**Self-driving sprayer for steep terraced vineyards**

**Who and why**
- Growers on narrow terraces spray by knapsack, because tractors don't fit or aren't safe there.
- We build to order, one grower at a time, about 10 robots a year.

**Work**
- Carry 100 kg of water-based spray liquid; climb and hold on 15° with a full tank, without tipping.
- Drive at 3 km/h. Turn round on a 1.6 m headland.
- Leaf walls stand 450 to 750 mm from the row's middle and reach from 0.75 to 1.7 m above ground. One side per pass is enough.
- Deliver up to 1.3 l/min in all. Leaf density varies with height, so each height band's dose must drop to a fifth on the move.
- One charge lasts a full tank at that rate, about 77 minutes.

**Size and handling**
- At most 1.1 m long, 2.0 m high and 110 kg empty; at least 110 mm under the belly.
- Filler rim no higher than 1.1 m.
- Batteries come out with the tank in place.
- A dead robot can be towed.

**Must fit**
- Our navigation set: a laser scanner 103 mm across, with a free view forward and to both sides, and a satellite antenna (5/8-11 thread) with open sky.

**Safety and environment**
- Stony soil, rain and drifting spray. Electric units to IP44.
- An emergency stop cuts drive and spraying without software.

**Money and making**
- Build cost up to €25,000 a robot; all tooling together up to €10,000.
- Maker: a small sheet-metal and machining workshop. Two fitters assemble with hand tools.

The designer's answer:

**What 210 kg on a terrace asks for**

I size for the limits: 110 kg empty plus 100 kg of liquid, or 2,060 N. On 15° the slope pulls with 533 N. With 330 mm tyres that is 533 × 0.165 = 88 N m to hold the robot. Soil drag, taken as 6 % of the wheel load, brings climbing to 108 N m.

Steered wheels need more headland than I have, and linkages in the mud. I take four fixed wheels and steer by skidding. Four wheel motors would be the obvious drive, but that means four gearboxes, brakes and controllers, and the €25,000 build cost speaks against it. One 24 V gearmotor a side, with belts to both wheels, does the same work.

A turn on grippy ground can take 110 N m a side. A 79:1 gear would give 100, so I take 90:1. Each motor then gives 37 N m continuously and 114 at peak, at 51 rpm: π × 0.33 × 51 / 60 = 0.88 m/s. Both together pull 450 N without end, enough for about 9° of soil; steeper is short-time work, watched by a thermistor in each motor.

For 210 kg on a terrace the brakes must hold 1.5 × 88 = 132 N m. Two of 0.6 N m would hold 108 behind these gears, so I take 0.75: each holds 67.5 at the wheels, and two hold 135.

Chains would need oil and care in a closed tub, so I use toothed belts. On a 20-tooth pulley of 8 mm pitch (radius 25.5 mm), 114 N m pulls 4.5 kN, just what a carbon-cord polyurethane belt 30 wide works up to, with nothing over for pretension. An 1,184 mm belt sets the wheelbase at exactly 512.

The driven axle carries two belts side by side. If it hung from its two housing bearings alone, 39 mm apart, the motor belt would load the inner one with 4.5 × 106.5 / 39 = 12.3 kN, over its static rating. So I add a third bearing inboard, in a hanger on the bay's wall. The motor belt now pulls between bearings, and the new one takes about 3 kN of it.

The axles are 42CrMo4, 25 mm, and the housings 6061, both turned. Each axle is built as a cartridge on the bench and pushed in from outside. The tub is laser-cut 5052 sheet, welded: side plates of 5 mm, belly of 3. The bays' closed floors keep grit off the belts. There is no suspension; the tyres do that work.

**Three small winds instead of one big one**

Pressure nozzles are cheap, but their flow follows the root of pressure. A fifth of the dose means a twenty-fifth of the pressure, and drop size changes with it. I separate the two jobs: a peristaltic pump for each height band meters by speed, 1.7 ml a turn, and a spinning disc makes the drops. At 300 rpm three pumps give 1.5 l/min.

A 50 mm disc at 10,900 rpm must bring 8.5 g/s up to rim speed: 0.0085 × 1,141 × 0.025² = 6.1 mN m. The small DC motor is rated at 7.5. A fan with an 8 inch propeller behind each disc carries the drops into the leaves. Fingers could reach the blades from both ends of the drum, so a guard of 2 mm aluminium, laser-cut, stands before and behind them. Its 6 mm slots lie at least 11 mm off the blades, where ISO 13857 asks for 10. The guards leave about 60 % of the drum open, at some cost in air. The front one is screwed on only at its top and bottom, so a hand pressing on its side may bend it into the blades; it needs screws there too, and that is to be tested before anyone works near the running fans.

Why three drums? Fan, disc and pump take 5.1 A. Three draw about 15.5 A with their board, so a 25 Ah pack lasts 97 minutes. Four would draw 20.6 A and last 73, short of the 77 asked.

The drums slide on a 20 mm square aluminium mast and are clamped by two cross screws, at 800 to 896, 1,200 to 1,285 and 1,620 to 1,675 mm. Screws in the mast and the mast's own links end each travel before a hose or lead reaches the end of its slot. Shrouds are 1 mm aluminium, laser-cut and rolled. Heads, carriers and rims have shapes that would each need a mould, and thirty to sixty a year don't repay one, so they are printed in PA12.

**Getting 100 litres on board**

A trailer tank would spoil the headland turn, and saddle tanks would widen the robot. The tank stands over the wheels, 73 mm behind the middle, with its filler rim at 985 mm. I spend the tool money here: HDPE, rotationally moulded with 5 mm walls, in a simple unpressurised mould. Its shoulder lies on a pipe cradle and its floor on two padded bearers. The cradle is 28 mm stainless pipe in bought clamp joints, since sawn pipe and screws need neither a welding jig nor a stainless welder.

Pumps, strainer, sprayer battery and its supply box fit between deck and tank. The battery slides out to the rear after one thumb screw, and the box draws out to the left. A three-way valve under the sump sprays, shuts or drains.

**Eyes, wires and stops**

The scanner must look forward and sideways, so its tower stands in front of the tank, built from sawn 30 mm slotted profile with thin panels. The scanner sits at 1,018 mm, above the filler; a roof on four edge-on blades carries the antenna to 1,496.

Traction has its own 24 V lithium pack. The motors at rated load want 26 A and the electronics up to 5, so a tank takes 31 × 1.28 = 40 Ah. A lead pack that fits the bay has 20. I take 50, so that a pack aged to 80 % still lasts. Downhill a chopper burns what the pack can't take.

Stop button, key switch and the brake release's contact lie in one loop that feeds the contactor, the sprayer relay, both brakes and the drivers' enable inputs. Opening it stops drive and spraying without the processor. A T-handle in the front cover lifts both brakes through Bowden cables for towing.

A full tank high up brings one danger: too much torque uphill lifts the front. I estimate that happens at 121 N m on 15°, so comparators on the motor currents, set for the 90:1 gears, cap both sides together at 113.

The mast's loom ends in a plug under the corner post. From there each drum has its own 5.5 mm lead. The pumps' 4 mm hoses enter the mast separately, with spare length coiled at the tank.

**Building it**

Weld and coat the tub. Push in the undriven axles, hang belts and motors, push the driven axles through the belts, tension with jack screws and close the belly hatch. Then come electronics on their tray, covers, bumpers, deck, wheels and tower. Pumps and cradle follow, then the tank, the sprayer's battery and supply box, and last the mast with drums built on the bench and the sprayer's controller. Motors and motor belts are reached again through the hatch.

**Check against the brief**

- 100 kg of liquid: met for room; the tank holds about 115 l. Whether the deck's edges bear the cradle's feet over stones is still to be worked out.
- 15° slope: brakes met by calculation, 135 N m against 88. The torque, for short climbs, isn't shown: it has only 5 % in hand, and at 8 % soil drag the climb takes 114 N m, over the cap. Nor is tipping uphill ruled out, as the cap sits only 7 % under my estimate and the rollers will add weight behind. Both are to be tested; a higher cap needs the tank lower or further forward. In a stop while rolling back, not tipping is missed: the brakes' 135 N m are over the 121 that lift the front. Rollers behind the rear wheels must catch it. They must also clear the level ground at the foot of a 15° slope, so they touch only once the front has risen by more than 15°. By then the robot is past its balance. Their place, arms and strength to hold it are still to be worked out; whether they then catch in time is to be tested.
- 3 km/h: met, 3.2 at rated speed.
- 1.6 m headland: the swept circle is 1.35 m. At friction 0.5 a turn on the spot takes about 78 N m a side; at 0.7 about 110. Met on loose soil. On very grippy ground the peak of 114 N m, the most the belts take, covers the 110, and this turn is to be tested. Where soil drag adds its 10 a side it is missed, and a full robot turns in an arc, for which 1.6 m leaves little room. Turning on the spot there needs about 120 N m a side, so stronger gearmotors and wider belts.
- Leaf wall distance: missed at the near end. The drum mouths stand 470 mm out and the top drum's feed holder 497. In a 900 mm row the robot must run 80 mm off the middle, with about 33 mm left each side. The mast has to come in by about 80 mm, to keep those 33 from the row's middle. The drums stand only 26 mm off the corner post, so it must go behind the tank, to a place still to be worked out within the 1.1 m of length. Behind the post as drawn, the drums would make it about 1,120 mm, so the post must move too. The throw to 750 mm, through the guards, is to be tested.
- Leaf wall height: the mouths reach from 687 to 1,788 mm, but even set closest they leave two gaps, together 272 mm. A near wall gives the air no room to spread there, so the mouths need vanes; the cover is then to be tested.
- 1.3 l/min: met, 1.5. A fifth of the dose, at about 50 rpm: to be tested.
- One charge for a tank: sprayer met, 97 minutes. Traction met by calculation, even with the motors at rated load all the way: 50 Ah / 31 A = 1.61 h, also 97 minutes.
- Length 990 and height 1,806 mm, belly at 130, filler at 985: met as drawn.
- 110 kg empty: estimated at 98 without the cables, so it may come out a little over 100, plus the rollers; to be weighed.
- Batteries out with the tank on: met for the sprayer. The traction pack slides out of the open rear bay once its stop is unscrewed, but the bumper tube crosses its way. Whether it tips over the tube is to be tested; otherwise two M8 screws free the bumper.
- Towing: provided for; the release is to be tested.
- Scanner view forward and sideways: met but for narrow strips behind two roof blades; posts and mast shade part of the rear. The stereo camera's lead would shade a third strip, so it drops straight behind the left blade. Can the buyer's navigation live with the blades' strips?
- Antenna under open sky: met overhead; mast and top drum stand about 300 mm above it at the rear left.
- IP44: specified for units, plugs and glands, to be tested. Battery bay, tower and drums are open round them. The base board and the disc motors' solder tags are drawn bare and still need sealing. Fan motors with the usual 4 mm holes in their bells would fail, so these have closed bells; whether they stay cool is to be tested.
- Stop without software: met by the wiring.
- Build cost and tooling: not costed. Both limits stay open until parts, hours and the tank's mould are priced.
- Two fitters with hand tools: to be shown on the first robot; bearings go on with a driving sleeve, spring pins with hammer and punch.

One compromise stays in the drums: each feed pipe arches over its disc and crosses part of the spray, so it will drip a little.

**Open points**

- The model doesn't yet have the rollers, nor the mast behind the tank, nor the other changes named above.
- Its release waits for all of them, and first for the rollers.

design.py (build123d, millimetres) builds the pieces and their assembly, and ends with product, the parts list, where each made piece names the folder of its shop programs. Its other words: bodies: what moves as one, the first standing still; joins: how the copies of a body hold; joints: a tree, each at 0 in the pose drawn; stops: copies that meet at the end of a range; couples: gears, screws, belts and cables; rolls: how it runs on the floor; cables: drawn only; order: each copy with the way it comes from, and how far; show: about six seconds of the product at work; along: threaded on before the wire is fixed; carries: the load of its use; yearly: how many are made in a year; spec: the ratings, loads, sizes and flows of such a product; drives: what moves each axis; tools: tool points with their payload. Part 1 of 5:

FILE: design.py
import math
from contextlib import contextmanager
from functools import cache

from build123d import *

# Vineyard sprayer on a skid-steered carrier. x points to the rear, y to the robot's right, z up.

# ---- Standard parts
PITCH = {2.5: 0.45, 3: 0.5, 4: 0.7, 5: 0.8, 6: 1, 8: 1.25, 10: 1.5}
CLEAR = {2.5: 2.9, 3: 3.4, 4: 4.5, 5: 5.5, 6: 6.6, 8: 9}
CAP_HEAD = {2.5: 4.5, 3: 5.5, 4: 7, 5: 8.5, 6: 10, 8: 13}  # ISO 4762
BUTTON_HEAD = {4: (7.6, 2.2), 5: (9.5, 2.75), 6: (10.5, 3.3), 8: (14, 4.4)}  # ISO 7380
PAN_HEAD = {2.2: (4.2, 1.8), 2.9: (5.5, 2.4), 3.5: (6.6, 2.9)}
PILOT = {2.2: 1.75, 2.9: 2.3, 3.5: 2.8}  # for thread-forming screws in plastic
LOCK_NUT = {4: (7, 3.2, 5), 6: (10, 5.2, 7)}  # ISO 10511: across flats, thread, height
SUNK_HEAD, SUNK_H, SUNK_PROUD = 11.2, 3.1, 0.1  # ISO 10642 M5
CLINCH = {5: (6.4, 8.7, 2), 6: (8.7, 11, 4)}  # shank, body, height
GLANDS = {12: (15, 16.7, 22, 6.6), 16: (19, 21, 25, 10.2)}  # across flats, cap, height, bore
GLAND_PITCH = 1.5
INSERT_D, INSERT_L = 8, 12  # the hole for a heat-set insert M6
PIN_D, PIN_L, PIN_WALL = 5, 20, 1  # ISO 8752
STANDOFF_H, BOARD_T = 8, 1.6
# Slotted profiles: half the opening, lip, half the cavity, depth of its side, whole depth, core bore, its thread
SLOTS = {20: (3.1, 1.8, 5.5, 3.3, 6, 4.2, 5), 30: (4.1, 2.2, 8.25, 5.4, 9, 6.8, 8)}
END_THREAD, PROFILE_CORNER, PROFILE_CORNER_D = 20, 11.6, 4.2
LUG_T, LUG_L, PLUG_H = 3, 14, 8  # fixing lugs and plugs of the electronic units

# ---- Carrier: tub
WHEELBASE, TRACK, TYRE_D, TYRE_W = 512, 555, 330, 115
AXLE_Z = TYRE_D / 2
CLEARANCE, TUB_W, TUB_TOP = 130, 420, 380
SIDE_T, BELLY_T, BELLY_L = 5, 3, 726
INSIDE = TUB_W / 2 - SIDE_T
COVER_T, COVER_R = 2, 3
BROW, SHOULDER, NOSE, CHIN, HEEL = (252, 360), (280, 360), (414, 241), (414, 181), (366, 131)  # outer face of an end cover
COVER_LINE = [BROW, SHOULDER, NOSE, CHIN, HEEL]
SLOPE = math.atan2(SHOULDER[1] - NOSE[1], NOSE[0] - SHOULDER[0])
COVER_STEP = 9  # down the slope, where the cover widens over the side plates
LEDGE_L, LEDGE_W, LEDGE_T, LEDGE_AT = 160, 20, 8, 88
LEDGE_HOLES = (-60, 0, 60)
LEDGE_Y = INSIDE - LEDGE_W / 2
WALL_X, WALL_T, WALL_TOP = 116, 4, 344  # cross walls of the motor room
WALL_POST_Y, WALL_POST_W = 65, 40  # their posts carry the deck under the tank's bearers
BELT_NOTCHES = ((-190, -112, 265), (146, 190, 203))  # from y, to y, top
SIDE_WAY, MOTOR_WAY, WAY_Z, WAY_D = 140, 50, 315, 30  # cable ways
WALL_WAYS = (-SIDE_WAY, -MOTOR_WAY, 0, MOTOR_WAY, SIDE_WAY)
WALL_WINDOWS = ((0, 159, 170, 28), (150, 252, 84, 74))  # y, z, width, height
SILL_X, SILL_WINDOW, SILL_PITCH = 350, (112, 26), 130
RIB_Z = 202  # stiffens the side plate over the driven axle
HATCH, HATCH_T, HATCH_GAP, HATCH_LEDGE_X = (230, 280), 4, 0.5, WALL_X - LEDGE_W / 2  # under the motors
HATCH_SCREWS = [(s * HATCH_LEDGE_X, y) for s in (-1, 1) for y in LEDGE_HOLES]
BAY_W, BAY_T, BAY_FLOOR, BAY_TOP, BAY_END = 196, 3, 186, 339, 409  # the battery slides out level with the floor
BAY_WINDOW_AT, BAY_WINDOW = (212, 272), (144, 94)  # lightens the wall beside the battery; the floor is closed, so that no grit reaches the belts
BAY_NUTS = [(x, y) for x in (145, 312) for y in (-80, 80)]
RAIL = 20
RAIL_L, RAIL_Y, RAIL_Z = 2 * SHOULDER[0], INSIDE - RAIL / 2, TUB_TOP - RAIL / 2
RAIL_SCREWS, END_RAIL_X = (-140, 0, 140), SHOULDER[0] - RAIL / 2
CROSS_BAR_X, CROSS_BAR_Z = 238, RAIL_Z - RAIL
BUMPER_D, BUMPER_WALL, BUMPER_X, BUMPER_Z = 25, 1.5, 482.5, 222
BUMPER_STRAIGHT, BUMPER_R, BUMPER_SWEEP, BUMPER_END = 390, 60, 22, 52
STAY_D, STAY_WALL, STAY_ACCESS, STAY_SLOT, STAY_PLAY = 16, 3, 14, 26, 0.1
BLOCK_L, BLOCK_W, BLOCK_H, BLOCK_END, BLOCK_THREAD, STAY_SOCKET = 60, 20, 42, 406, 19, 20
BLOCK_X, STAY_ROOT, BLOCK_PITCH = BLOCK_END - BLOCK_L / 2, BLOCK_END - STAY_SOCKET, (44, 28)
BLOCK_SCREWS, BLOCK_PINS = ([(a * BLOCK_PITCH[0] / 2, b * BLOCK_PITCH[1] / 2) for a in along for b in (-1, 1)] for along in ((-1, 1), (0,)))  # x, z from the block's middle
STAY_Y = BAY_W / 2 + BAY_T + BLOCK_W / 2
OVERLAY_T = 1
OVERLAY = [(13, 127), (13, 149), (32, 180), (148, 180), (166, 152), (166, 127)]  # down the slope, from the middle
STOP_AT, KEY_AT, POWER_AT, DISPLAY_AT = (42, -154), (84, -154), (44, 154), (112, 155)
STOP_HOLE, BUTTON_HOLE, DISPLAY_L, DISPLAY_W = 22.3, 19.2, 74, 34
RELEASE_AT, RELEASE_STROKE, RELEASE_L, RELEASE_ROD = (120, -154), 12, 40, 8  # the brakes' hand release, in the front cover

# ---- Carrier: drive. Stations along an axle are counted outward from the robot's middle
BELT_PITCH, BELT_W, PULLEY_TEETH, PULLEY_L, PULLEY_FLANGE = 8, 30, 20, 35, 52  # HTD 8M; a belt passes between a flange and the belly
PULLEY_R = PULLEY_TEETH * BELT_PITCH / (2 * math.pi)
MOTOR_CENTRES, MOTOR_RISE, TENSION = 212, 80, 3  # 584 mm belt; slots give this much each way
BELT_ANGLE = math.degrees(math.asin(MOTOR_RISE / MOTOR_CENTRES))
MOTOR_X, MOTOR_Z = MOTOR_CENTRES * math.cos(math.radians(BELT_ANGLE)) - WHEELBASE / 2, AXLE_Z + MOTOR_RISE
MOTOR_FACE, MOTOR_PILOT, MOTOR_D = 100, 40, 81
MOTOR_PCD, MOTOR_HOLE_ANGLE = 70, 40  # a key passes the pulley and the belt to all four screws
MOTOR_WASHER_BORE, MOTOR_WASHER_D, MOTOR_WASHER_T = 6.4, 17, 3  # DIN 7349; they carry these screws' pull across the bracket's slots
MOTOR_L, BRAKE_L, ENCODER_L, MOTOR_PLUG = 230, 29, 25, 206
BRAKE_D, BRAKE_PLUG, LEVER_AT, LEVER_T, LEVER_SEAT, LEVER_R, SHEATH_STOP = 56, 8, 20, 3, 44, 48, 22  # from the brake's face; its lever turns a ball ramp
BRACKET_T, BRACKET_FOOT_T, BRACKET_H, BRACKET_NOSE, JACK_Y, JACK_L = 8, 10, 100, 42, 80, 20  # the bracket's foot reaches across both walls of the bay
WEB_T, WEB_Y, WEB_TIP = 4, 43, 8  # its gussets, over and under the motor
BRACKET_WALL = -WALL_X - MOTOR_X
BRACKET_SCREWS = [(y, z) for y in (-86, 86) for z in (-28, 28)]
BRACKET_WINDOW = (140, 72)
JACK_BLOCK, JACK_HEIGHT, JACK_GAP, JACK_SCREWS = (14, 36, 15), 6, TENSION + 1, (-11, 11)  # behind the wheel, for the long belt's jack screw
TAIL_D, TAIL_OD, TAIL_W, TAIL_RING, TAIL_WASHER_T = 20, 42, 12, 28, 2  # 6004-2RS and a support washer DIN 988, inboard of a driven axle's belts
TAIL_FROM = BAY_W / 2 + BAY_T
HANGER_R, HANGER_SLANT, HANGER_EDGE, HANGER_LEAD = 28, 35, 12, 0.8  # it hangs that bearing from the bay's wall
HANGER_SCREWS = [(x, 45) for x in (-10, 40, 90)]  # from the axle, toward the motor and up
INNER_PULLEY = TAIL_FROM + TAIL_W + TAIL_WASHER_T
OUTER_PULLEY = INNER_PULLEY + PULLEY_L
PULLEY_STOP = OUTER_PULLEY + PULLEY_L
BEARING_D, BEARING_OD, BEARING_W = 25, 47, 16  # 3005-2RS
INNER_BEARING, OUTER_BEARING = 192, 231
HOUSING_FROM, HOUSING_TO, HOUSING_D, HOUSING_LAND = 186, 257, 56, 38
HOUSING_PILOT = HOUSING_D  # the pulleys pass the same hole
NUT_PLATE, NUT_PLATE_T = (100, 56), 6
END_WASHER_D, END_WASHER_T = 31, 6
FLANGE_D, FLANGE_T, FLANGE_FLAT, FLANGE_PCD, FLANGE_ANGLE = 106, 10, 33, 90, 25
FLANGE_HOLES = [(FLANGE_PCD / 2 * math.cos(math.radians(a)), FLANGE_PCD / 2 * math.sin(math.radians(a))) for a in (FLANGE_ANGLE, 180 - FLANGE_ANGLE, 180 + FLANGE_ANGLE, -FLANGE_ANGLE)]
JACK_X = (WHEELBASE - FLANGE_D - JACK_BLOCK[0]) / 2 - JACK_GAP
CLIP_T, CLIP_GROOVE, CLIP_SLOT = 1.75, 49.5, 1.85  # DIN 472
RING_D, SEAL_OD, SEAL_W = 32, 42, 7  # DIN 3760; the seal runs on a sleeve as wide as the bearing's inner ring
BORE_LEAD = 0.6  # chamfer at the mouth of a keyed bore
SEAT_D, SEAT_PLAY, BEARING_GRIP = BEARING_D, 0.02, 0.01  # h7 under hubs and pulleys, k5 under the bearings
COLLAR_D, COLLAR_R, RIM_PILOT = 30, 0.5, 20
HUB_FROM, HUB_L, HUB_BOSS, HUB_D, HUB_T, HUB_THREAD = 259, 30, 38, 84, 6, 10
DISC_FACE, RIM_DISC_T = HUB_FROM + HUB_L, 4
AXLE_SHORT, AXLE_THREAD = 0.5, 18  # a shaft ends short of what its end screw clamps
AXLE_TO = DISC_FACE + RIM_DISC_T - AXLE_SHORT
SEAL_SLEEVE_L, SPACER_L = HUB_FROM - OUTER_BEARING - BEARING_W, INNER_BEARING - PULLEY_STOP
KEY_W, KEY_H, KEY_SHAFT, KEY_HUB, LONG_KEY, SHORT_KEY = 8, 7, 4, 3.3, 63, 28  # DIN 6885
HUB_KEY = (HUB_FROM + 14.5, SHORT_KEY)  # middle, length
AXLE_KINDS = {"Axle": (TAIL_FROM + AXLE_SHORT, ((OUTER_PULLEY, LONG_KEY), HUB_KEY)),  # inner end, keys
              "Short axle": (OUTER_PULLEY + AXLE_SHORT, ((OUTER_PULLEY + PULLEY_L / 2, SHORT_KEY), HUB_KEY))}
WHEEL_HOLES = [(r * math.cos(math.radians(a + turn)), r * math.sin(math.radians(a + turn))) for r, turn in ((21, 45), (36, 0)) for a in range(0, 360, 90)]
RIM_D, LUGS, LUG_H, LUG_W, LUG_ANGLE = 152, 14, 13, 12, 42

# ---- Carrier: electrics
BATTERY_X, BATTERY, PAD_T, BUFFER_T = 127, (167, 181, 152), 3, 10
HANDLE_W, HANDLE_L, HANDLE_T, HANDLE_GRIP = 120, 92, 8, (34, 16)  # folds into the pack's top, with a recess for the fingers
TERMINALS = ((36, 113), (36, 77))  # y, height on the pack's rear face
SOCKET_AT, SOCKET_SCREWS, SOCKET_FLANGE, PLUG_NOSE = (320, 270), (-15, 15), 3, (10, 16, 15)
FUSES_AT, FUSES, FUSE_SCREWS = (321, 222), (28, 40, 38), (-19, 19)  # in the battery bay's wall
TRAY_X, TRAY_L, TRAY_W, TRAY_T = -262, 256, 180, 6
TRAY_WINDOWS = ((-347, 0, 42, 150), (-182, 0, 48, 150), (-258, -45, 52, 40), (-258, 45, 52, 40))  # x, y, length, width
BASE_BOARD, BASE_BOARD_X, BOARD_MARGIN = (80, 140), -340, 5
BASE_PLUGS = {  # centres on the board
    "left encoder": (32, -36), "left driver": (32, -19.5), "contactor": (32, -5), "supply": (32, 5), "right driver": (32, 19.5), "right encoder": (32, 36),
    "stop loop": (21, -30), "sprayer relay": (21, -14), "computer": (21, 4), "panel": (21, 28), "release": (21, -42), "left brake": (32, -54), "right brake": (21, -54)}
UNITS = {  # length, width, height, plugs
    "Motor driver": (56, 56, 24, 3), "Contactor": (44, 62, 46, 3), "Battery guard": (48, 62, 28, 3), "Computer": (170, 120, 55, 8),
    "Converter": (74, 70, 32, 2), "Inertial unit": (44, 38, 22, 1), "Receiver": (70, 56, 24, 2), "Router": (90, 80, 30, 2), "Braking chopper": (100, 60, 30, 1)}
TRAY_UNITS = [("Motor driver", -182, -38, 0), ("Motor driver", -182, 38, 0), ("Contactor", -258, -45, 90), ("Battery guard", -258, 45, 90)]  # x, y, turn
DECK_UNITS = [("Computer", -345, -80, 90), ("Converter", -345, 90, 90), ("Inertial unit", -345, 170, 0)]
SHELF_UNITS = [("Receiver", -345, 60, 0), ("Router", -345, -50, 0)]
CHOPPER = ("Braking chopper", 205, 295, 0)  # outside the front bay's wall, which draws its heat: how far forward, height, turn

# ---- Deck and tower
DECK_T, DECK_W, DECK_REAR = 5, 610, 295
DECK_Z = TUB_TOP + DECK_T
DECK_WINDOWS = [[(-424, 238), (-400, 238), (-345, 290), (-385, 290), (-424, 256)], [(-375, 238), (-345, 238), (-288, 290), (-320, 290)]]
DECK_OPENINGS = ((104, 150), (56, 56))  # they lighten the overhang; the computer and the converter cover them
DECK_SCREWS = [(x, s * RAIL_Y) for x in (-205, -90, 255) for s in (-1, 1)]
DECK_END_SCREWS = [(END_RAIL_X, -110), (END_RAIL_X, 110)]
DECK_GLANDS = [(-212, y) for y in (120, 145, 170)]  # beside the electronics bay
POST, PANEL_T, SHELF_T = 30, 1, 1.5
TOWER_FRONT, TOWER_REAR = -445, -235
TOWER_X, TOWER_L = (TOWER_FRONT + TOWER_REAR) / 2, TOWER_REAR - TOWER_FRONT
POST_X = (TOWER_FRONT + POST / 2, TOWER_REAR - POST / 2)
LOWER_W, LOWER_H, UPPER_W, UPPER_H = 460, 318, 264, 298
SHELF_Z = DECK_Z + LOWER_H + SHELF_T
SHELF_BOLT_Y, SHELF_WAY, SHELF_WAY_D = 70, (-286, 0), 30
CROSS_RAIL_L, CROSS_RAIL_BOLT_Y = 620, 270
PANEL_SCREW_INSET, GUSSET, GUSSET_HOLE, GUSSET_T = 60, 28, 18, 4
PROP_FOOT, PROP_WALL = 22, 4
BRIDGE_D, BRIDGE_T = 26, 5  # thick washers carry a screw's pull across a slot
TOP_T, TOP_SKIN, TOP_SCREW_Y = 15, 4, 45
TOP_Z = SHELF_Z + UPPER_H + TOP_T
SCANNER_X, SCANNER_D, SCANNER_H, SCANNER_DOWELS = -338, 103, 72, 88.9
LEAD_CLIP_Z, LEAD_CLIP_OUT, LEAD_CLIP_SCREW = TOP_Z - TOP_T - POST / 2, 11, 18
BLADE_H, BLADE_T, BLADE_SPAN, BLADE_FOOT, BLADE_HOLES, BLADE_HOLE_OUT = 94, 2, (56, 96), 20, (66, 86), 13
BLADE_ANGLES = (45, 135, 225, 315)
ROOF_X, ROOF_W, ROOF_T = (-78, 98), 216, 20  # from the scanner's axis
ROOF_Z = TOP_Z + BLADE_H + ROOF_T
STEREO_X, STEREO_PAD = -68, 5
AERIAL_AT, ANTENNA_AT = (3, -12), (0, 63)
ANTENNA_POST, ANTENNA_POST_H, ANTENNA_SCREW_X, ADAPTER_H, ANTENNA_D = 40, 270, 13, 30, 152

# ---- Cradle and tank
PIPE_D, SLEEVE_D = 28, 33  # 28 mm pipe and clamp-joint system
LEG_WALL, POLE_WALL, RAIL_WALL, POST_WALL = 1, 1.2, 1.2, 2
CRADLE_X, CRADLE_L, CRADLE_W, CRADLE_Z = 73, 580, 548, 691
LEG_X = (-127, 198)
JOINT_BOLT, JOINT_SEAT, JOINT_REACH, JOINT_FLAT = 25, 34, 64, 10
JOINT_SLIT = 1.2  # between a clamp's jaws; its screw is clear in the near jaw and threads into the far one
FOOT_H, FOOT_SEAT, FOOT_BOLT, FOOT_T, FOOT_SLOT = 65, 28, 17, 5, (23, 38)
STUB_Z, STUB_L, POLE_L, MAST_POST_Z, MAST_POST_L = 658, 66, 395, 631, 876
TANK_Z, TANK_H, TANK_WALL, TANK_INSET = 500, 435, 5, 72  # the corner centres lie TANK_INSET inside the rails
TANK_CORE = (CRADLE_L / 2 - TANK_INSET, CRADLE_W / 2 - TANK_INSET)
TANK_LOW_R, TANK_WIDE_R, TANK_TOP_R, TANK_FLOOR_EDGE, TANK_TOP_EDGE = 50, 68, 57, 25, 54
TANK_BED = 0.05  # the soft 45 degree shoulder beds on the joints' sleeves
RAMP_Z = CRADLE_Z - TANK_Z + SLEEVE_D / 2 * math.sqrt(2) - (TANK_INSET - TANK_LOW_R) - TANK_BED
TANK_LEAN = math.atan2(TANK_WIDE_R - TANK_TOP_R, TANK_H - RAMP_Z - (TANK_WIDE_R - TANK_LOW_R))
BAND_W, BAND_RISE, NECK_X, NECK_D, NECK_H, NECK_COLLAR = 162, 8, -82, 226, 50, 264
NECK_PITCH, NECK_TURNS, NECK_THREAD_Z, NECK_THREAD_H = 9, 2.5, 22, 2.5  # right-handed, for the tank maker's screw lid
NECK_BORE, NECK_BORE_L = 217, 40  # routed seat of the basket
FLOOR_RIBS, FLOOR_RIB, FLOOR_RIB_H = (-128, -6), (400, 70), 6  # they stiffen the floor
BEARER_X, BEARER_L, BEARER_T, BEARER_FOOT, BEARER_TOP = WALL_X + WALL_T, 170, 3, 28, 36  # under the tank's floor, over the cross walls
BEARER_WINDOW, BEARER_WINDOW_Z, BEARER_PAD_W = (90, 70), 58, 28
SUMP_X, SUMP_W, SUMP_DROP, OUTLET_X, OUTLET_HOLE = (86, 266), 220, 30, 195, 21
SENSOR_Z, SENSOR_PAD_D, SENSOR_PAD_RISE, SENSOR_SIDE_X, SENSOR_SCREW_Y, WELL_NUT_D = 325, 136, 2, -72, 36, 8
HOLDER_W, HOLDER_H, HOLDER_BOX, HOLDER_DEEP, HOLDER_BASE = 68, 88, 58, 22, 4
HOLDER_WELL, HOLDER_FLOOR, POTTING_Z, HOLDER_LEAD_Z, HOLDER_LEAD_X = (HOLDER_W - 8, HOLDER_BOX - 7, 1.5), 2, 14, 17, -12
SENSOR_BOARD, SENSOR_BOARD_Z, SENSOR_BOARD_HOLES, SENSOR_PLUG = (56, 46), 8, ((-23, 18), (23, -18)), (0, -6)
ELECTRODE_AT, ELECTRODE = (19, 4.5), (16, 33)  # on the board's back
DRAIN_CLIPS, DRAIN_D, DRAIN_STAND = ((-80, 605), (-30, 575)), 8, 6  # y and z on the tank's rear wall

# ---- Under the tank
BOX_AT, BOX, BOX_LID, BOX_WALL = (48, -165), (220, 150, 90), 18, 3
BOX_SCREWS = [(x, -61) for x in (-78, -24, 30)]  # from under the deck's overhang, so that the box draws out to the left
KNOCK_OUTS, KNOCK_OUT_D = (-66, -22, 22, 66), 26
BOX_GLANDS = [((-BOX[0] / 2, y), (-1, 0, 0)) for y in (-16, -48, 48, 16)]  # loom, control, battery, pumps
GLAND_Z, DRIVER_BOARD, DRIVER_BOARD_AT, DRIVER_BOARD_Z = 42, (120, 84), (20, 0), 10
DRIVER_PLUGS = {  # centres on the board
    "supply": (50, 0), "control": (-40, 0), "low fan": (-53, -20), "middle fan": (-53, 0), "top fan": (-53, 20),
    "low pump": (-20, 33), "middle pump": (2, 33), "top pump": (24, 33), "low disc": (-20, -33), "middle disc": (2, -33), "top disc": (24, -33)}
FAN_CONTROLLERS, RELAY_AT = [(-60, -34), (-60, 0), (-60, 34)], (93, 0)
LOOM_BLOCK, LOOM_BLOCK_IN = (10, 24, 47), 14  # behind the loom's gland
PACK_AT, PACK, STRAP_X, STRAP_W, STRAP_T, STRAP_FOOT = (120, 155), (230, 120, 54), 140, 30, 1.5, 20
PACK_CHARGE_Y, PACK_LEAD_Y, THUMB_D = 15, 42, 16  # the charging socket behind and the lead's plug in front, from the pack's middle
PUMP_X, PUMP_YS, PUMP_Z, PUMP_SCREW, PUMP_HOLE, PUMP_PORT = 40, (-56, 4, 64), 40, 24, 38, 12
PUMP_BRACKET_T, PUMP_FOOT, PUMP_FOOT_SCREWS = 2, 32, (-26, 34)
VALVE_X, VALVE_Z, VALVE_PORT, VALVE_PLUG_D = CRADLE_X + OUTLET_X, TANK_Z - SUMP_DROP - 13, 34, 24
INLET_D, INLET_PITCH, INLET_L, INLET_SEAL, SEAL_GAP = 26.44, 1.814, 15, (24, 15, 2.5), 2  # G3/4 union between the tank and the valve
INLET_FACE, INLET_NECK, INLET_COLLAR = TANK_Z - SUMP_DROP - INLET_L - SEAL_GAP - VALVE_Z, 19, 3  # the valve's collar
LINE_Z = VALVE_Z - VALVE_PORT  # of the suction line
UNION_Y, UNION_THREAD, UNION_D, UNION_L, SPIGOT = 23, 8, 16.66, 12, 14  # G3/8
STRAINER_X, STRAINER_SCREWS, BOWL_FROM, BOWL_L = 196, ((-30, -10), (30, -10)), 8, 42  # it lies across, with its bowl to the left
MANIFOLD_X, MANIFOLD_Y, MANIFOLD_L, MANIFOLD_THREAD = STRAINER_X - 30, 5, 30, 13.16  # G1/4
MANIFOLD_PORTS, MANIFOLD_TOP = (-24, -15, -6), 19
SUCTION_D, SUCTION_BORE, HOSE_D = 11, 7.8, 4  # silicone hoses; the thin ones have a bore of 3
SUCTION_R = (VALVE_X - STRAINER_X) / 2

# ---- Mast and drums. A drum's z points the way it blows, its y up the mast
MAST, MAST_WALL, MAST_Z, MAST_L, MAST_OUT, MAST_PLAY = 20, 2, 715, 1090, 120, 0.3
MAST_X, POST_Y = CRADLE_X + CRADLE_L / 2, -CRADLE_W / 2
MAST_Y = POST_Y - MAST_OUT
HOSES_Z, LOOM_Z, LOOM_D, LEAD_D, BUNDLE_D = 1069, 1418, 10, 5.5, 12.5
LINK_ZS, LINK_H, LINK_W, LINK_NOSE, LINK_GAP, LINK_POCKET = (1037, 1479), 36, 30, 22, 1, 3.5
LINK_PEG = 6
LINK_SCREWS = [(y, z) for y in (-15.5, 15.5, MAST_OUT - 24, MAST_OUT + 24) for z in (-9, 9)]
DRUM_ZS = {"low": 860, "middle": 1250, "top": 1640}
DRUM_D, DRUM_L, RIM_BORE, RIM_L, RIM_GROOVE = 246, 152, 226, 10, 7
SHROUD_D, SHROUD_T, SEAM_ANGLE = 238, 1, 225  # the butt weld lies low in front
DRUM_RANGES = {"low": (-60, LINK_ZS[0] - (LINK_H + DRUM_D) / 2 - DRUM_ZS["low"]), "middle": (-50, 35), "top": (LINK_ZS[1] + (LINK_H + DRUM_D) / 2 - DRUM_ZS["top"], 35)}
LEAD_OUT, HOSE_OUT = 72, {"low": 48, "middle": 48, "top": 86}  # where they leave the mast, over a drum's axis
MAST_SLOT_W, HOSES_SLOT, LOOM_SLOT = 10, 22, 54  # leads and hoses move in the slots with the drums; the leads wear a braided sleeve there
MAST_SLOTS = sorted([(HOSES_Z - HOSES_SLOT // 2, HOSES_Z + HOSES_SLOT // 2), (LOOM_Z - LOOM_SLOT // 2, LOOM_Z + LOOM_SLOT // 2), *(
    (z + DRUM_RANGES[name][0] + min(LEAD_OUT, HOSE_OUT[name]) - 12, z + DRUM_RANGES[name][1] + max(LEAD_OUT, HOSE_OUT[name]) + 12) for name, z in DRUM_ZS.items())])
SHROUD_L = DRUM_L - 2 * (RIM_L - RIM_GROOVE)
RIM_SCREW_Z = SHROUD_L / 2 - RIM_GROOVE / 2 - 0.5
SADDLE_W, SADDLE_T, SADDLE_SPAN, SADDLE_SCREWS, COLLAR_H = 30, 8, (-40, 62), (-27, 48), 18
GUARD_T, GUARD_SLOT, GUARD_BAR, GUARD_SPOKE, GUARD_HUB = 2, 6, 2, 5, 24  # finger guards before and behind the propeller
FRONT_GUARD, REAR_GUARD = (117, 109, 16), (120, 112.5, 0)  # radii of the edge, the outermost slot and the bore
FRONT_GUARD_SCREWS, REAR_GUARD_SCREWS = ([(a * x, b * y) for a in (-1, 1) for b in (-1, 1)] for x, y in ((9, 113), (81.6, 81.6)))  # into the saddles' ends and the rear rim
SPOKE_W, SPOKE_T = 14, 5
SEAT_W, SEAT_BACK, HEAD_W, HEAD_H, HEAD_FRONT, HEAD_SLIT, HEAD_PLAY = 30, 32, 44, 46, 60, 1, 0.1
HEAD_BOLTS, HEAD_BOLT_Z, HEAD_NUT_SINK = (-17, 17), -21, 3
DRUM_PLUG_AT, DRUM_PLUG = (18, -3), (10, 24, 12)  # on the head's side
MAST_STOPS = {  # drum and end of its range: the side of the mast, and the height of a screw that the head or the shroud meets
    (name, end): (side, DRUM_ZS[name] + DRUM_RANGES[name][end] + (2 * end - 1) * (size + CAP_HEAD[3]) / 2)
    for name, end, side, size in (("low", 0, -1, HEAD_H), ("middle", 0, 1, SHROUD_D), ("middle", 1, 1, SHROUD_D), ("top", 1, 1, SHROUD_D))}
FAN_HOLES, FAN_H, FAN_SCREW_GRIP = ((8, 0), (-8, 0), (0, 9.5), (0, -9.5)), 25, 7  # 2212 outrunner
PROPELLER_D, PROPELLER_HUB, PROPELLER_ANGLE = 203, 6, 40
DISC_MOTOR_D, DISC_MOTOR_L, DISC_MOTOR_BOSS, DISC_MOTOR_SCREWS, DISC_MOTOR_Z, DISC_SHAFT = 27.7, 32.6, 10, (-8, 8), HEAD_FRONT - 3, 2.3  # 365 can
HEAD_VENT, HEAD_VENT_Z = (22, 36), 36  # over and under the can, for its lead and for the fan's air to cool it
DISC_D, DISC_T, DISC_HUB, DISC_H, DISC_Z, DISC_BORE, KNURL_D = 50, 2, 10, 10, HEAD_FRONT + 1, DISC_SHAFT, DISC_SHAFT + 0.1  # its edge stands in the drum's front rim
FEED_D, FEED_WALL, FEED_X, FEED_Z, FEED_FROM, FEED_TURN = 4, 0.5, -26, 39, -6, 29  # the feed pipe's upright leg, beside the head
FEED_R, FEED_TIP_R, FEED_TIP_BEND, FEED_STRAIGHT, FEED_YAW, FEED_LUG = 26, 12, 45, 8, 35, (6, 22)  # its crook arches well clear of the disc's edge, and comes back to its middle
HOOK_Y, HOOK_H, HOOK_W, HOOK_R, HOOK_T, HOOK_FRONT, HOOK_BOLT_Z, HOOK_LIP = 48, 30, 20, 33, 5, 103, -17, 5

# ---- Controller box, about the front left pole
EXTENSION_L, EXTENSION_BORE, SPIGOT_L, SOCKET_H, SOCKET_SCREW_X = 175, 14, 40, 18, 19
TIE_Z, TIE_W, TIE_T = 895, 4.8, 1.2
CASE_X, CASE_W, CASE_H, TURRET_X, TURRET_H, CASE_WALL, LID_T = (-45, 37), 38, 133, 4, 184, 2.5, 3
CASE_SCREWS = [(-40, 6), (32, 6), (-40, 127), (32, 127), (9, 179)]
GASKET_T, GASKET_GAP, GASKET_STOP, LID_RIBS, LID_RIB = 2, 1.4, 5.5, ((-37, 66), (29, 66)), (2, 104, 8)  # collars set the squeeze of the foam; ribs keep the lid flat on it
CONTROLLER_BOARD, CONTROLLER_AT, CONTROLLER_Y, LENS_AT, LENS_D, CAMERA_Y = (70, 104), (-4, 67), 9.5, (21, 160), 8, -7.5
CONTROLLER_PLUGS = {"control": (0, -18), "side sensor": (-16, -32), "rear sensor": (0, -32), "computer": (16, -32), "camera": (14, 44)}

X, Y, Z = Vector(1, 0, 0), Vector(0, 1, 0), Vector(0, 0, 1)
UP = (Align.CENTER, Align.CENTER, Align.MIN)
CUT = Mode.SUBTRACT


# ======================================================================== features
def frame(at, z=Z, x=None):
    return Location(Plane(at, x_dir=x, z_dir=z))


def block(x0, x1, y0, y1, z0, z1, mode=Mode.ADD):
    add(Solid.make_box(x1 - x0, y1 - y0, z1 - z0, Plane((x0, y0, z0))), mode=mode)


def bosses(points, way, d, length, mode=Mode.ADD):
    add([Solid.make_cylinder(d / 2, length, Plane(p, z_dir=way)) for p in points], mode=mode)


def holes(points, way, d, depth):
    bosses(points, way, d, depth, CUT)


def blind_threads(points, way, m, depth):
    """Tapped to depth, drilled three pitches further."""
    holes(points, way, m, depth)
    holes(points, way, m - PITCH[m], depth + 3 * PITCH[m])


def outline(points):
    """A face from corners (x, y) or (x, y, radius)."""
    face = Face(Wire.make_polygon([p[:2] for p in points]))
    for p in points:
        if len(p) > 2:
            face = face.fillet_2d(p[2], [face.vertices().sort_by_distance((*p[:2], 0))[0]])
    return face if face.normal_at().Z > 0 else -face


def turned(points, mode=Mode.ADD):
    """Revolves corners (r, z) or (r, z, radius) about z."""
    revolve(Plane.XZ * outline(points), Axis.Z, mode=mode)


def shifted(points, by):
    """The line through these points, moved to its right."""
    ways = [(Vector(b[:2]) - Vector(a[:2])).normalized() for a, b in zip(points, points[1:])]
    normals = [Vector(w.Y, -w.X) for w in (ways[0], *ways, ways[-1])]
    return [tuple(Vector(p[:2]) + (a + b) * by / (1 + a.dot(b)))[:2] for p, a, b in zip(points, normals, normals[1:])]


def turns_right(a, b, c):
    return (b[0] - a[0]) * (c[1] - b[1]) < (b[1] - a[1]) * (c[0] - b[0])


def strip(points, t, r):
    """Section of a bent sheet with inner radius r: the points follow one face, the metal lies to their right."""
    other = shifted(points, t)
    right = [turns_right(*points[k:k + 3]) for k in range(len(points) - 2)]
    near = [points[0], *((*p, r + t * w) for p, w in zip(points[1:], right)), points[-1]]
    far = [other[0], *((*p, r + t * (not w)) for p, w in zip(other[1:], right)), other[-1]]
    return outline(near + far[::-1])


def corners(size, margin=BOARD_MARGIN):
    return [(a * (size[0] / 2 - margin), b * (size[1] / 2 - margin)) for a in (-1, 1) for b in (-1, 1)]


def lug_holes(units):
    """Where the screws of these units stand."""
    return [tuple((Location((x, y, 0), turn) * Pos(s * (UNITS[name][0] + LUG_L) / 2, 0)).position)[:2] for name, x, y, turn in units for s in (-1, 1)]


def slope_x(z, under):
    """Where a line that runs this far under the cover's slope reaches the height z."""
    return SHOULDER[0] + (SHOULDER[1] - z - under / math.cos(SLOPE)) / math.tan(SLOPE)


def slope_z(x, under):
    return SHOULDER[1] - (x - SHOULDER[0]) * math.tan(SLOPE) - under / math.cos(SLOPE)


SLOPE_FACE = frame((SHOULDER[0], 0, SHOULDER[1]), (math.sin(SLOPE), 0, math.cos(SLOPE)), (math.cos(SLOPE), 0, -math.sin(SLOPE)))


# ======================================================================== standard parts
@cache
def make_cap_screw(m, length):
    with BuildPart() as screw:
        turned([(0, -length), (0.4 * m, -length), (m / 2, 0.1 * m - length), (m / 2, 0), (CAP_HEAD[m] / 2, 0), (CAP_HEAD[m] / 2, 0.9 * m), (0.45 * CAP_HEAD[m], m), (0, m)])
        with BuildSketch(Plane.XY.offset(m)):
            RegularPolygon(0.4 * m, 6, major_radius=False)
        extrude(amount=-0.55 * m, mode=CUT)
    return screw.part


@cache
def make_button_screw(m, length):
    d, h = BUTTON_HEAD[m]
    with BuildPart() as screw:
        turned([(0, -length), (0.4 * m, -length), (m / 2, 0.1 * m - length), (m / 2, 0), (d / 2, 0), (d / 2, 0.2 * h), (0.3 * d, h, 0.6 * h), (0, h)])
        with BuildSketch(Plane.XY.offset(h)):
            RegularPolygon(0.3 * m, 6, major_radius=False)
        extrude(amount=-0.6 * h, mode=CUT)
    return screw.part


@cache
def make_tapping_screw(d, length):
    head, h = PAN_HEAD[d]
    with BuildPart() as screw:
        turned([(0, -length), (0.1 * d, -length), (d / 2, 0.8 * d - length), (d / 2, 0), (head / 2, 0), (head / 2, h, 0.5 * h), (0, h)])
        with Locations((0, 0, h)):
            Box(0.55 * head, 0.2 * d, h, mode=CUT)
            Box(0.2 * d, 0.55 * head, h, mode=CUT)
    return screw.part


@cache
def make_sunk_screw(m, length):
    with BuildPart() as screw:
        turned([(0, -length), (0.4 * m, -length), (m / 2, 0.1 * m - length), (m / 2, -SUNK_H), (SUNK_HEAD / 2, 0), (0, 0)])
        with BuildSketch():
            RegularPolygon(0.3 * m, 6, major_radius=False)
        extrude(amount=-0.45 * m, mode=CUT)
    return screw.part


@cache
def make_set_screw(m, length):
    with BuildPart() as screw:
        turned([(0, -length), (m / 3, -length), (m / 2, m / 6 - length), (m / 2, 0), (0, 0)])
        with BuildSketch():
            RegularPolygon(m / 4, 6, major_radius=False)
        extrude(amount=-0.6 * m, mode=CUT)
    return screw.part


@cache
def make_tripod_screw():
    with BuildPart() as screw:  # 1/4-20 UNC x 1/2
        turned([(0, -12.7), (2.6, -12.7), (3.175, -12.1), (3.175, 0), (5.5, 0), (5.5, 3.4, 2), (0, 3.4)])
        with BuildSketch(Plane.XY.offset(3.4)):
            RegularPolygon(2, 6, major_radius=False)
        extrude(amount=-2, mode=CUT)
    return screw.part


@cache
def make_lock_nut(m):
    flats, thread, high = LOCK_NUT[m]
    with BuildPart() as nut:
        with BuildSketch():
            RegularPolygon(flats / 2, 6, major_radius=False)
        extrude(amount=thread)
        Cylinder(0.47 * flats, high, align=UP)
        Hole(m / 2)
    return nut.part


@cache
def make_thumb_screw():
    with BuildPart() as screw:  # DIN 653 M4
        turned([(0, -5), (1.6, -5), (2, -4.6), (2, 0), (THUMB_D / 2, 0, 0.5), (THUMB_D / 2, 3.5, 0.5), (0, 3.5)])
    return screw.part


@cache
def make_clinch_nut(m):
    shank, body, high = CLINCH[m]
    with BuildPart() as nut:
        turned([(m / 2, -0.9), (shank / 2, -0.9), (shank / 2, 0), (body / 2, 0), (body / 2, high), (m / 2, high)])
    return nut.part


@cache
def make_spring_pin():
    r = PIN_D / 2
    with BuildPart() as pin:
        turned([(r - PIN_WALL, 0), (r - 0.5, 0), (r, -1), (r, 1 - PIN_L), (r - 0.5, -PIN_L), (r - PIN_WALL, -PIN_L)])
        block(-0.3, 0.3, -PIN_D, 0, -PIN_L, 0, CUT)
    return pin.part


@cache
def make_insert():
    with BuildPart() as insert:
        turned([(3, -INSERT_L), (INSERT_D / 2, -INSERT_L), (INSERT_D / 2, 0), (3, 0)])
    return insert.part


@cache
def make_slot_nut(size):
    """Its origin lies in the profile's face; the slot runs along x."""
    opening, lip, cavity, side, deep = SLOTS[size][:5]
    w, foot, neck = 0.82 * cavity, deep - 0.25 * (deep - lip), opening - 0.15
    half = [(neck, -0.5), (neck, -lip), (w, -lip), (w, -side), (w - (foot - side), -foot)]
    with BuildPart() as nut:
        extrude(Plane.YZ * outline(half + [(-y, z) for y, z in half[::-1]]), 6, both=True)
        Hole(2.5)
    return nut.part


@cache
def make_standoff():
    with BuildPart() as standoff:
        with BuildSketch():
            RegularPolygon(2.5, 6, major_radius=False)
        extrude(amount=STANDOFF_H)
        bosses([(0, 0, 0)], -Z, 3, 5)
        holes([(0, 0, STANDOFF_H)], -Z, 3, 6)
    return standoff.part


@cache
def make_grommet(panel):
    r = WAY_D / 2
    with BuildPart() as grommet:
        turned([(r - 2.5, 2, 1), (r + 3, 2, 1), (r + 3, 0), (r, 0), (r, -panel), (r + 3, -panel), (r + 3, -panel - 2, 1), (r - 2.5, -panel - 2, 1)])
    return grommet.part


@cache
def make_gland(m):
    flats, cap, high, bore = GLANDS[m]
    with BuildPart() as gland:
        with BuildSketch():
            RegularPolygon(flats / 2, 6, major_radius=False)
        extrude(amount=3.5)
        turned([(0, -8), (m / 2, -8), (m / 2, 6), (cap / 2, 6), (cap / 2, high, 0.3 * m), (0, high)])
        Hole(bore / 2)
    return gland.part


def slotted_profile(size, length, tapped=False, cross=(), cross_d=0):
    """Slotted aluminium profile along z, centred. Cross holes run along y."""
    opening, lip, cavity, side, deep, core, thread = SLOTS[size]
    half = [(size / 2 + 1, opening), (size / 2 - lip, opening), (size / 2 - lip, cavity), (size / 2 - side, cavity), (size / 2 - deep, cavity - deep + side)]
    with BuildPart() as profile:
        with BuildSketch():
            RectangleRounded(size, size, size / 15)
            Circle(core / 2, mode=CUT)
            if size == POST:
                with GridLocations(2 * PROFILE_CORNER, 2 * PROFILE_CORNER, 2, 2):
                    Circle(PROFILE_CORNER_D / 2, mode=CUT)
            with PolarLocations(0, 4):
                add(outline(half + [(x, -y) for x, y in half[::-1]]), mode=CUT)
        extrude(amount=length / 2, both=True)
        if tapped:
            holes([(0, 0, -length / 2), (0, 0, length / 2 - END_THREAD)], Z, thread, END_THREAD)
        if cross:
            holes([(0, size / 2, z) for z in cross], -Y, cross_d, size)
    return profile.part


def pipe(d, wall, length):
    with BuildPart() as tube:
        with BuildSketch():
            Circle(d / 2)
            Circle(d / 2 - wall, mode=CUT)
        extrude(amount=length)
    return tube.part


def circuit_board(size, screws, d):
    with BuildPart() as board:
        with BuildSketch():
            Rectangle(*size)
            with Locations(*screws):
                Circle(d / 2, mode=CUT)
        extrude(amount=BOARD_T)
    return board.part


def plug_x(name, k):
    length, _, _, plugs = UNITS[name]
    return (k - (plugs - 1) / 2) * (length - 4) / plugs


@cache
def make_unit(name):
    """A sealed electronic unit with two lugs, ribs and a row of keyed plugs on top."""
    length, width, height, plugs = UNITS[name]
    with BuildPart() as unit:
        Box(length, width, height, align=UP)
        fillet(unit.edges().filter_by(Axis.Z), 3)
        for y in range(12, int(width / 2) - 3, 6):
            with Locations((0, y, height), (0, -y, height)):
                Box(length, 3, 6, mode=CUT)
        with BuildSketch():
            RectangleRounded(length + 2 * LUG_L, 20, 4)
            with GridLocations(length + LUG_L, 0, 2, 1):
                Circle(CLEAR[4] / 2, mode=CUT)
        extrude(amount=LUG_T)
        for k in range(plugs):
            block(plug_x(name, k) - 5.5, plug_x(name, k) + 5.5, -8, 8, height, height + PLUG_H)
            block(plug_x(name, k) - 1.5, plug_x(name, k) + 1.5, 8, 9.5, height, height + PLUG_H)
    return unit.part


# ======================================================================== carrier: tub and covers
@cache
def make_side_plate():
    edge = shifted(COVER_LINE, COVER_T + 0.3)
    heel = edge[3][0] - (edge[3][1] - CLEARANCE) * (CHIN[0] - HEEL[0]) / (CHIN[1] - HEEL[1])
    half = [(heel, CLEARANCE), (*edge[3], 5), (*edge[2], 5), (SHOULDER[0], slope_z(SHOULDER[0], COVER_T + 0.3)), (SHOULDER[0], TUB_TOP)]
    with BuildPart() as plate:
        with BuildSketch():
            add(outline(half + [(-p[0], *p[1:]) for p in half[::-1]]))
            with Locations((-WHEELBASE / 2, AXLE_Z)):  # the driven axle
                Circle(HOUSING_PILOT / 2 + 0.2, mode=CUT)
                with Locations(*FLANGE_HOLES):
                    Circle(CLINCH[6][0] / 2, mode=CUT)
            with Locations((WHEELBASE / 2, AXLE_Z)):  # the other axle slides to tension the long belt
                SlotCenterToCenter(2 * TENSION, HOUSING_PILOT + 0.4, mode=CUT)
                with Locations(*FLANGE_HOLES):
                    SlotCenterToCenter(2 * TENSION, CLEAR[6], mode=CUT)
            with Locations(*[(JACK_X, AXLE_Z + z) for z in JACK_SCREWS]):
                Circle(CLINCH[6][0] / 2, mode=CUT)
            with Locations(*[(x, RAIL_Z) for x in (*RAIL_SCREWS, -END_RAIL_X, END_RAIL_X)], (-CROSS_BAR_X, CROSS_BAR_Z), (CROSS_BAR_X, CROSS_BAR_Z)):
                Circle(CLEAR[5] / 2, mode=CUT)
        extrude(amount=SIDE_T)
    return plate.part


@cache
def make_belly():
    with BuildPart() as belly:
        with BuildSketch():
            Rectangle(BELLY_L, 2 * INSIDE)
            with GridLocations(2 * WALL_X + 100, 0, 2, 1):
                Circle(4, mode=CUT)  # drains
            RectangleRounded(*HATCH, 10, mode=CUT)
        extrude(amount=BELLY_T)
    return belly.part


@cache
def make_hatch():
    """Lies flush in the belly; z = 0 is its underside."""
    with BuildPart() as hatch:
        with BuildSketch():
            RectangleRounded(*(size - 2 * HATCH_GAP for size in HATCH), 10 - HATCH_GAP)
        extrude(amount=HATCH_T)
        with Locations(*[frame((*p, 0), -Z) for p in HATCH_SCREWS]):
            CounterSinkHole(CLEAR[5] / 2, SUNK_HEAD / 2 - SUNK_PROUD, counter_sink_angle=90)
    return hatch.part


@cache
def make_side_rib():
    with BuildPart() as rib:
        Box(SILL_X - WALL_X - WALL_T, LEDGE_W, LEDGE_T, align=(Align.MIN, Align.CENTER, Align.CENTER))
    return rib.part


@cache
def make_cross_wall():
    floor = CLEARANCE + BELLY_T
    notches = [p for a, b, top in BELT_NOTCHES for p in ((a, floor), (a, top, 8), (b, top, 8), (b, floor))]
    with BuildPart() as wall:
        with BuildSketch():
            add(outline([(-INSIDE, floor), *notches, (INSIDE, floor), (INSIDE, WALL_TOP), (-INSIDE, WALL_TOP)]))
            with Locations((0, WALL_TOP)), GridLocations(2 * WALL_POST_Y, 0, 2, 1):
                Rectangle(WALL_POST_W, TUB_TOP - WALL_TOP, align=(Align.CENTER, Align.MIN))
            with Locations(*[(y, WAY_Z) for y in WALL_WAYS]):
                Circle(WAY_D / 2, mode=CUT)
            with Locations(*[(-y, MOTOR_Z + z) for y, z in (*BRACKET_SCREWS, (JACK_Y, 0))]):
                Circle(CLEAR[6] / 2, mode=CUT)
            for y, z, width, height in WALL_WINDOWS:
                with Locations((y, z)):
                    RectangleRounded(width, height, 10, mode=CUT)
        extrude(amount=WALL_T)
    return wall.part


@cache
def make_sill():
    height = BAY_FLOOR - BAY_T - CLEARANCE - BELLY_T
    with BuildPart() as sill:
        with BuildSketch():
            Rectangle(2 * INSIDE, height, align=(Align.CENTER, Align.MIN))
            with Locations((0, height / 2)), GridLocations(SILL_PITCH, 0, 3, 1):
                SlotOverall(*SILL_WINDOW, mode=CUT)
        extrude(amount=WALL_T)
    return sill.part

@cache
def make_bay():
    """The channel that holds the battery at the rear and the electronics in front."""
    y, start, under = BAY_W / 2, WALL_X + WALL_T, COVER_T + 1.5
    with BuildPart() as bay:
        extrude(Plane.YZ.offset(start) * strip([(-y, BAY_TOP), (-y, BAY_FLOOR), (y, BAY_FLOOR), (y, BAY_TOP)], BAY_T, BAY_T), BAY_END - start)
        extrude(Plane.XZ * outline([(slope_x(BAY_TOP, under), BAY_TOP), (BAY_END, slope_z(BAY_END, under)), (BAY_END, BAY_TOP)]), BAY_W, both=True, mode=CUT)
        holes([(*p, BAY_FLOOR) for p in BAY_NUTS], -Z, CLINCH[5][0], BAY_T)
        for points, d in ((BLOCK_SCREWS, CLEAR[6]), (BLOCK_PINS, PIN_D)):
            holes([(BLOCK_X + x, -BAY_W, BUMPER_Z + z) for x, z in points], Y, d, 2 * BAY_W)
        holes([(WHEELBASE / 2 - x, y, AXLE_Z + z) for x, z in HANGER_SCREWS], Y, CLEAR[8], BAY_T)
        holes([(x, y, z) for x, z in lug_holes([CHOPPER])], Y, CLEAR[4], BAY_T)
        holes([(SOCKET_AT[0], y, SOCKET_AT[1] + z) for z in SOCKET_SCREWS], Y, CLEAR[4], BAY_T)
        with Locations((SOCKET_AT[0], y, SOCKET_AT[1])):
            Box(PLUG_NOSE[0] + 1, 4 * BAY_T, PLUG_NOSE[1] + 1, mode=CUT)
        holes([(FUSES_AT[0] + x, y, FUSES_AT[1]) for x in FUSE_SCREWS], Y, CLEAR[4], BAY_T)
        with Locations((FUSES_AT[0], y, FUSES_AT[1])):
            Box(FUSES[0] - 1, 4 * BAY_T, FUSES[1] - 1, mode=CUT)
        with BuildSketch(Plane.XZ.offset(y)), Locations(BAY_WINDOW_AT):
            RectangleRounded(*BAY_WINDOW, 15)
        extrude(amount=BAY_T, mode=CUT)
    return bay.part


@cache
def make_ledge():
    with BuildPart() as ledge:
        Box(LEDGE_L, LEDGE_W, LEDGE_T, align=(Align.CENTER, Align.CENTER, Align.MAX))
        holes([(x, 0, 0) for x in LEDGE_HOLES], -Z, 5, LEDGE_T)
    return ledge.part


def end_cover(controls):
    with BuildPart() as cover:
        extrude(Plane.XZ * strip(COVER_LINE, COVER_T, COVER_R), TUB_W / 2, both=True)
        with BuildSketch(Plane(SLOPE_FACE).offset(1)):
            with Locations((COVER_STEP, INSIDE + 9), (COVER_STEP, -INSIDE - 9)):
                Rectangle(60, 20, align=(Align.MAX, Align.CENTER))  # the brow lies between the side plates
        extrude(amount=-30, mode=CUT)
        with BuildSketch(Plane(SLOPE_FACE)):
            with Locations(*[(LEDGE_AT + s, y) for s in LEDGE_HOLES for y in (-LEDGE_Y, LEDGE_Y)]):
                Circle(CLEAR[5] / 2)
            if controls:
                with Locations(STOP_AT):
                    Circle(STOP_HOLE / 2)
                with Locations(KEY_AT, POWER_AT):
                    Circle(BUTTON_HOLE / 2)
                with Locations(DISPLAY_AT):
                    Rectangle(DISPLAY_L - 5.6, DISPLAY_W - 5.6)
            else:
                with Locations(RELEASE_AT):
                    Circle(BUTTON_HOLE / 2)
        extrude(amount=-COVER_T, mode=CUT)
        with BuildSketch(Plane.YZ.offset(NOSE[0])), Locations((0, BUMPER_Z - STAY_SLOT / 2)), GridLocations(2 * STAY_Y, 0, 2, 1):
            SlotCenterToCenter(STAY_SLOT, STAY_D + 1, rotation=90)
        extrude(amount=-COVER_T, mode=CUT)
        if controls:  # the battery bay's mouth stays open
            top = [(SLOPE_FACE * Pos(COVER_STEP, 0, z)).position for z in (-20, 20)]
            extrude(Plane.XZ * outline([*((p.X, p.Z) for p in top), (NOSE[0] + 20, top[1].Z), (NOSE[0] + 20, BAY_FLOOR), (top[0].X, BAY_FLOOR)]), BAY_W / 2, both=True, mode=CUT)
    return cover.part


@cache
def make_front_cover():
    return end_cover(False)


@cache
def make_rear_cover():
    return end_cover(True)


@cache
def make_stop_overlay():
    with BuildPart() as overlay:
        with BuildSketch():
            add(outline([(s, -y, 2) for s, y in OVERLAY]))
            with Locations(STOP_AT):
                Circle(STOP_HOLE / 2, mode=CUT)
            with Locations(KEY_AT):
                Circle(BUTTON_HOLE / 2, mode=CUT)
        extrude(amount=OVERLAY_T)
    return overlay.part


@cache
def make_status_overlay():
    with BuildPart() as overlay:
        with BuildSketch():
            add(outline([(s, y, 2) for s, y in OVERLAY]))
            with Locations(POWER_AT):
                Circle(BUTTON_HOLE / 2, mode=CUT)
            with Locations(DISPLAY_AT):
                Rectangle(DISPLAY_L - 5.6, DISPLAY_W - 5.6, mode=CUT)
        extrude(amount=OVERLAY_T)
    return overlay.part


@cache
def make_stop_button():
    with BuildPart() as body:  # 22 mm panel standard
        turned([(0, -13), (11, -13), (11, 0), (14.5, 0), (14.5, 7, 1), (9, 7), (9, 1), (0, 1)])
    return body.part


@cache
def make_stop_button_head():
    with BuildPart() as head:
        turned([(0, 6), (8.9, 6), (8.9, 12), (15, 12, 1.5), (15, 25, 6), (0, 25)])
    return head.part


@cache
def make_stop_contacts():
    with BuildPart() as contacts:
        Cylinder(14.5, 12, align=UP)
        block(-19, 19, -10, 10, 12, 42)
        holes([(0, 0, 0)], Z, 22, 11)
        holes([(x, y, 42) for x in (-14, 14) for y in (-5, 5)], -Z, 6, 2)
    return contacts.part


@cache
def make_key_switch():
    with BuildPart() as switch:
        turned([(0, -30), (8, -30), (8, -16), (9.5, -16), (9.5, 0), (11.5, 0), (11.5, 3), (9, 6), (0, 6)])
        block(-4.5, 4.5, -1, 1, 2, 6, CUT)
    return switch.part


@cache
def make_power_button():
    with BuildPart() as button:
        turned([(0, -30), (8, -30), (8, -16), (9.5, -16), (9.5, 0), (11, 0), (11, 1), (10, 2), (7.6, 2), (7.6, 1), (7.2, 1), (7.2, 2.3), (0, 2.3)])
    return button.part


@cache
def make_release_control():
    """Guides the handle's rod; two Bowden cables and the lead of its contact leave its tail."""
    with BuildPart() as control:
        turned([(0, -RELEASE_L), (8.5, -RELEASE_L), (8.5, -16), (9.5, -16), (9.5, 0), (12, 0), (12, 3, 1), (0, 3)])
        holes([(0, 0, 3)], -Z, RELEASE_ROD + 0.1, 20)
        holes([(0, 0, -17)], -Z, RELEASE_ROD + 4.1, RELEASE_STROKE + 5)
    return control.part


@cache
def make_release_handle():
    """Pulled, it lifts both brakes and stays locked."""
    r, collar = RELEASE_ROD / 2, -17 - RELEASE_STROKE
    with BuildPart() as handle:
        turned([(0, collar - 4), (r + 2, collar - 4), (r + 2, collar), (r, collar), (r, 3), (7, 3), (6, 24), (0, 24)])
        with BuildSketch(Plane.XY.offset(20)):
            SlotOverall(56, 14, rotation=90)
        extrude(amount=10)
        fillet(handle.edges().group_by(Axis.Z)[-1], 3)
    return handle.part


@cache
def make_panel_nut():
    with BuildPart() as nut:
        with BuildSketch():
            RegularPolygon(11, 6, major_radius=False)
            Circle(9.5, mode=CUT)
        extrude(amount=3)
    return nut.part


@cache
def make_status_display():
    with BuildPart() as display:
        Box(DISPLAY_L, DISPLAY_W, 1.5, align=UP)
        Box(DISPLAY_L - 6, DISPLAY_W - 6, 14, align=(Align.CENTER, Align.CENTER, Align.MAX))
        with Locations((0, -8, 1.5)), GridLocations(13, 0, 5, 1):
            Box(9, 9, 1, mode=CUT)
    return display.part


@cache
def make_jack_block():
    """Screwed down on z = 0; its jack screw runs along x."""
    length, _, height = JACK_BLOCK
    with BuildPart() as piece:
        Box(*JACK_BLOCK, align=UP)
        holes([(-length / 2, 0, JACK_HEIGHT)], X, 6, length)
        holes([(0, y, 0) for y in JACK_SCREWS], Z, CLEAR[6], height)
    return piece.part


@cache
def make_stay_block():
    """The socket takes the stay's bending; the screw through the stay only draws it home."""
    with BuildPart() as piece:
        Box(BLOCK_L, BLOCK_W, BLOCK_H)
        with Locations(frame((BLOCK_L / 2, 0, 0), X)):
            CounterSinkHole((STAY_D + STAY_PLAY) / 2, STAY_D / 2 + BORE_LEAD, STAY_SOCKET, 90)
        blind_threads([(BLOCK_L / 2 - STAY_SOCKET, 0, 0)], -X, 8, BLOCK_THREAD)
        for points, d in ((BLOCK_SCREWS, 6), (BLOCK_PINS, PIN_D)):
            holes([(x, -BLOCK_W / 2, z) for x, z in points], Y, d, BLOCK_W)
    return piece.part


@cache
def make_stay():
    return pipe(STAY_D, STAY_WALL, BUMPER_X - STAY_ROOT)


def bumper_path():
    """Corners of the centre line, from one end to the other."""
    sweep_angle = math.radians(BUMPER_SWEEP)
    lead = BUMPER_R * math.tan(sweep_angle / 2)
    knee = Vector(0, BUMPER_STRAIGHT / 2 + lead)
    end = knee + Vector(-math.sin(sweep_angle), math.cos(sweep_angle)) * (lead + BUMPER_END)
    return [Vector(end.X, -end.Y), -knee, knee, end]


@cache
def make_bumper():
    with BuildPart() as bumper:
        with BuildLine() as path:
            FilletPolyline(*bumper_path(), radius=BUMPER_R)
        with BuildSketch(Plane(bumper_path()[0], z_dir=bumper_path()[1] - bumper_path()[0])):
            Circle(BUMPER_D / 2)
            Circle(BUMPER_D / 2 - BUMPER_WALL, mode=CUT)
        sweep(path=path.wire())
        holes([(0, y, 0) for y in (-STAY_Y, STAY_Y)], -X, STAY_D + STAY_PLAY, BUMPER_D)
        holes([(0, y, 0) for y in (-STAY_Y, STAY_Y)], X, STAY_ACCESS, BUMPER_D)
    return bumper.part


@cache
def make_tube_plug(d, wall, hole=0):
    """With a hole it is a bush, open at most as far as its shank."""
    bore = d / 2 - wall
    ribs = [p for z in (-3, -6, -9) for p in ((bore - 0.7, z + 0.3), (bore + 0.25, z + 0.3), (bore + 0.25, z), (bore - 0.7, z - 1))]  # they bend in the bore
    with BuildPart() as plug:
        turned([(0, 2), (d / 2, 2, 1.5), (d / 2, 0), (bore - 0.7, 0), *ribs, (bore - 0.7, -12), (bore - 1.9, -12), (bore - 1.9, 0.5), (0, 0.5)])
        if hole:
            Hole(min(hole / 2, bore - 1.9))
    return plug.part


@cache
def make_deck_rail():
    return slotted_profile(RAIL, RAIL_L, cross=(-END_RAIL_X, END_RAIL_X), cross_d=CLEAR[5])


@cache
def make_end_rail():
    return slotted_profile(RAIL, 2 * (INSIDE - RAIL), tapped=True)


@cache
def make_cross_bar():
    return slotted_profile(RAIL, 2 * INSIDE, tapped=True)
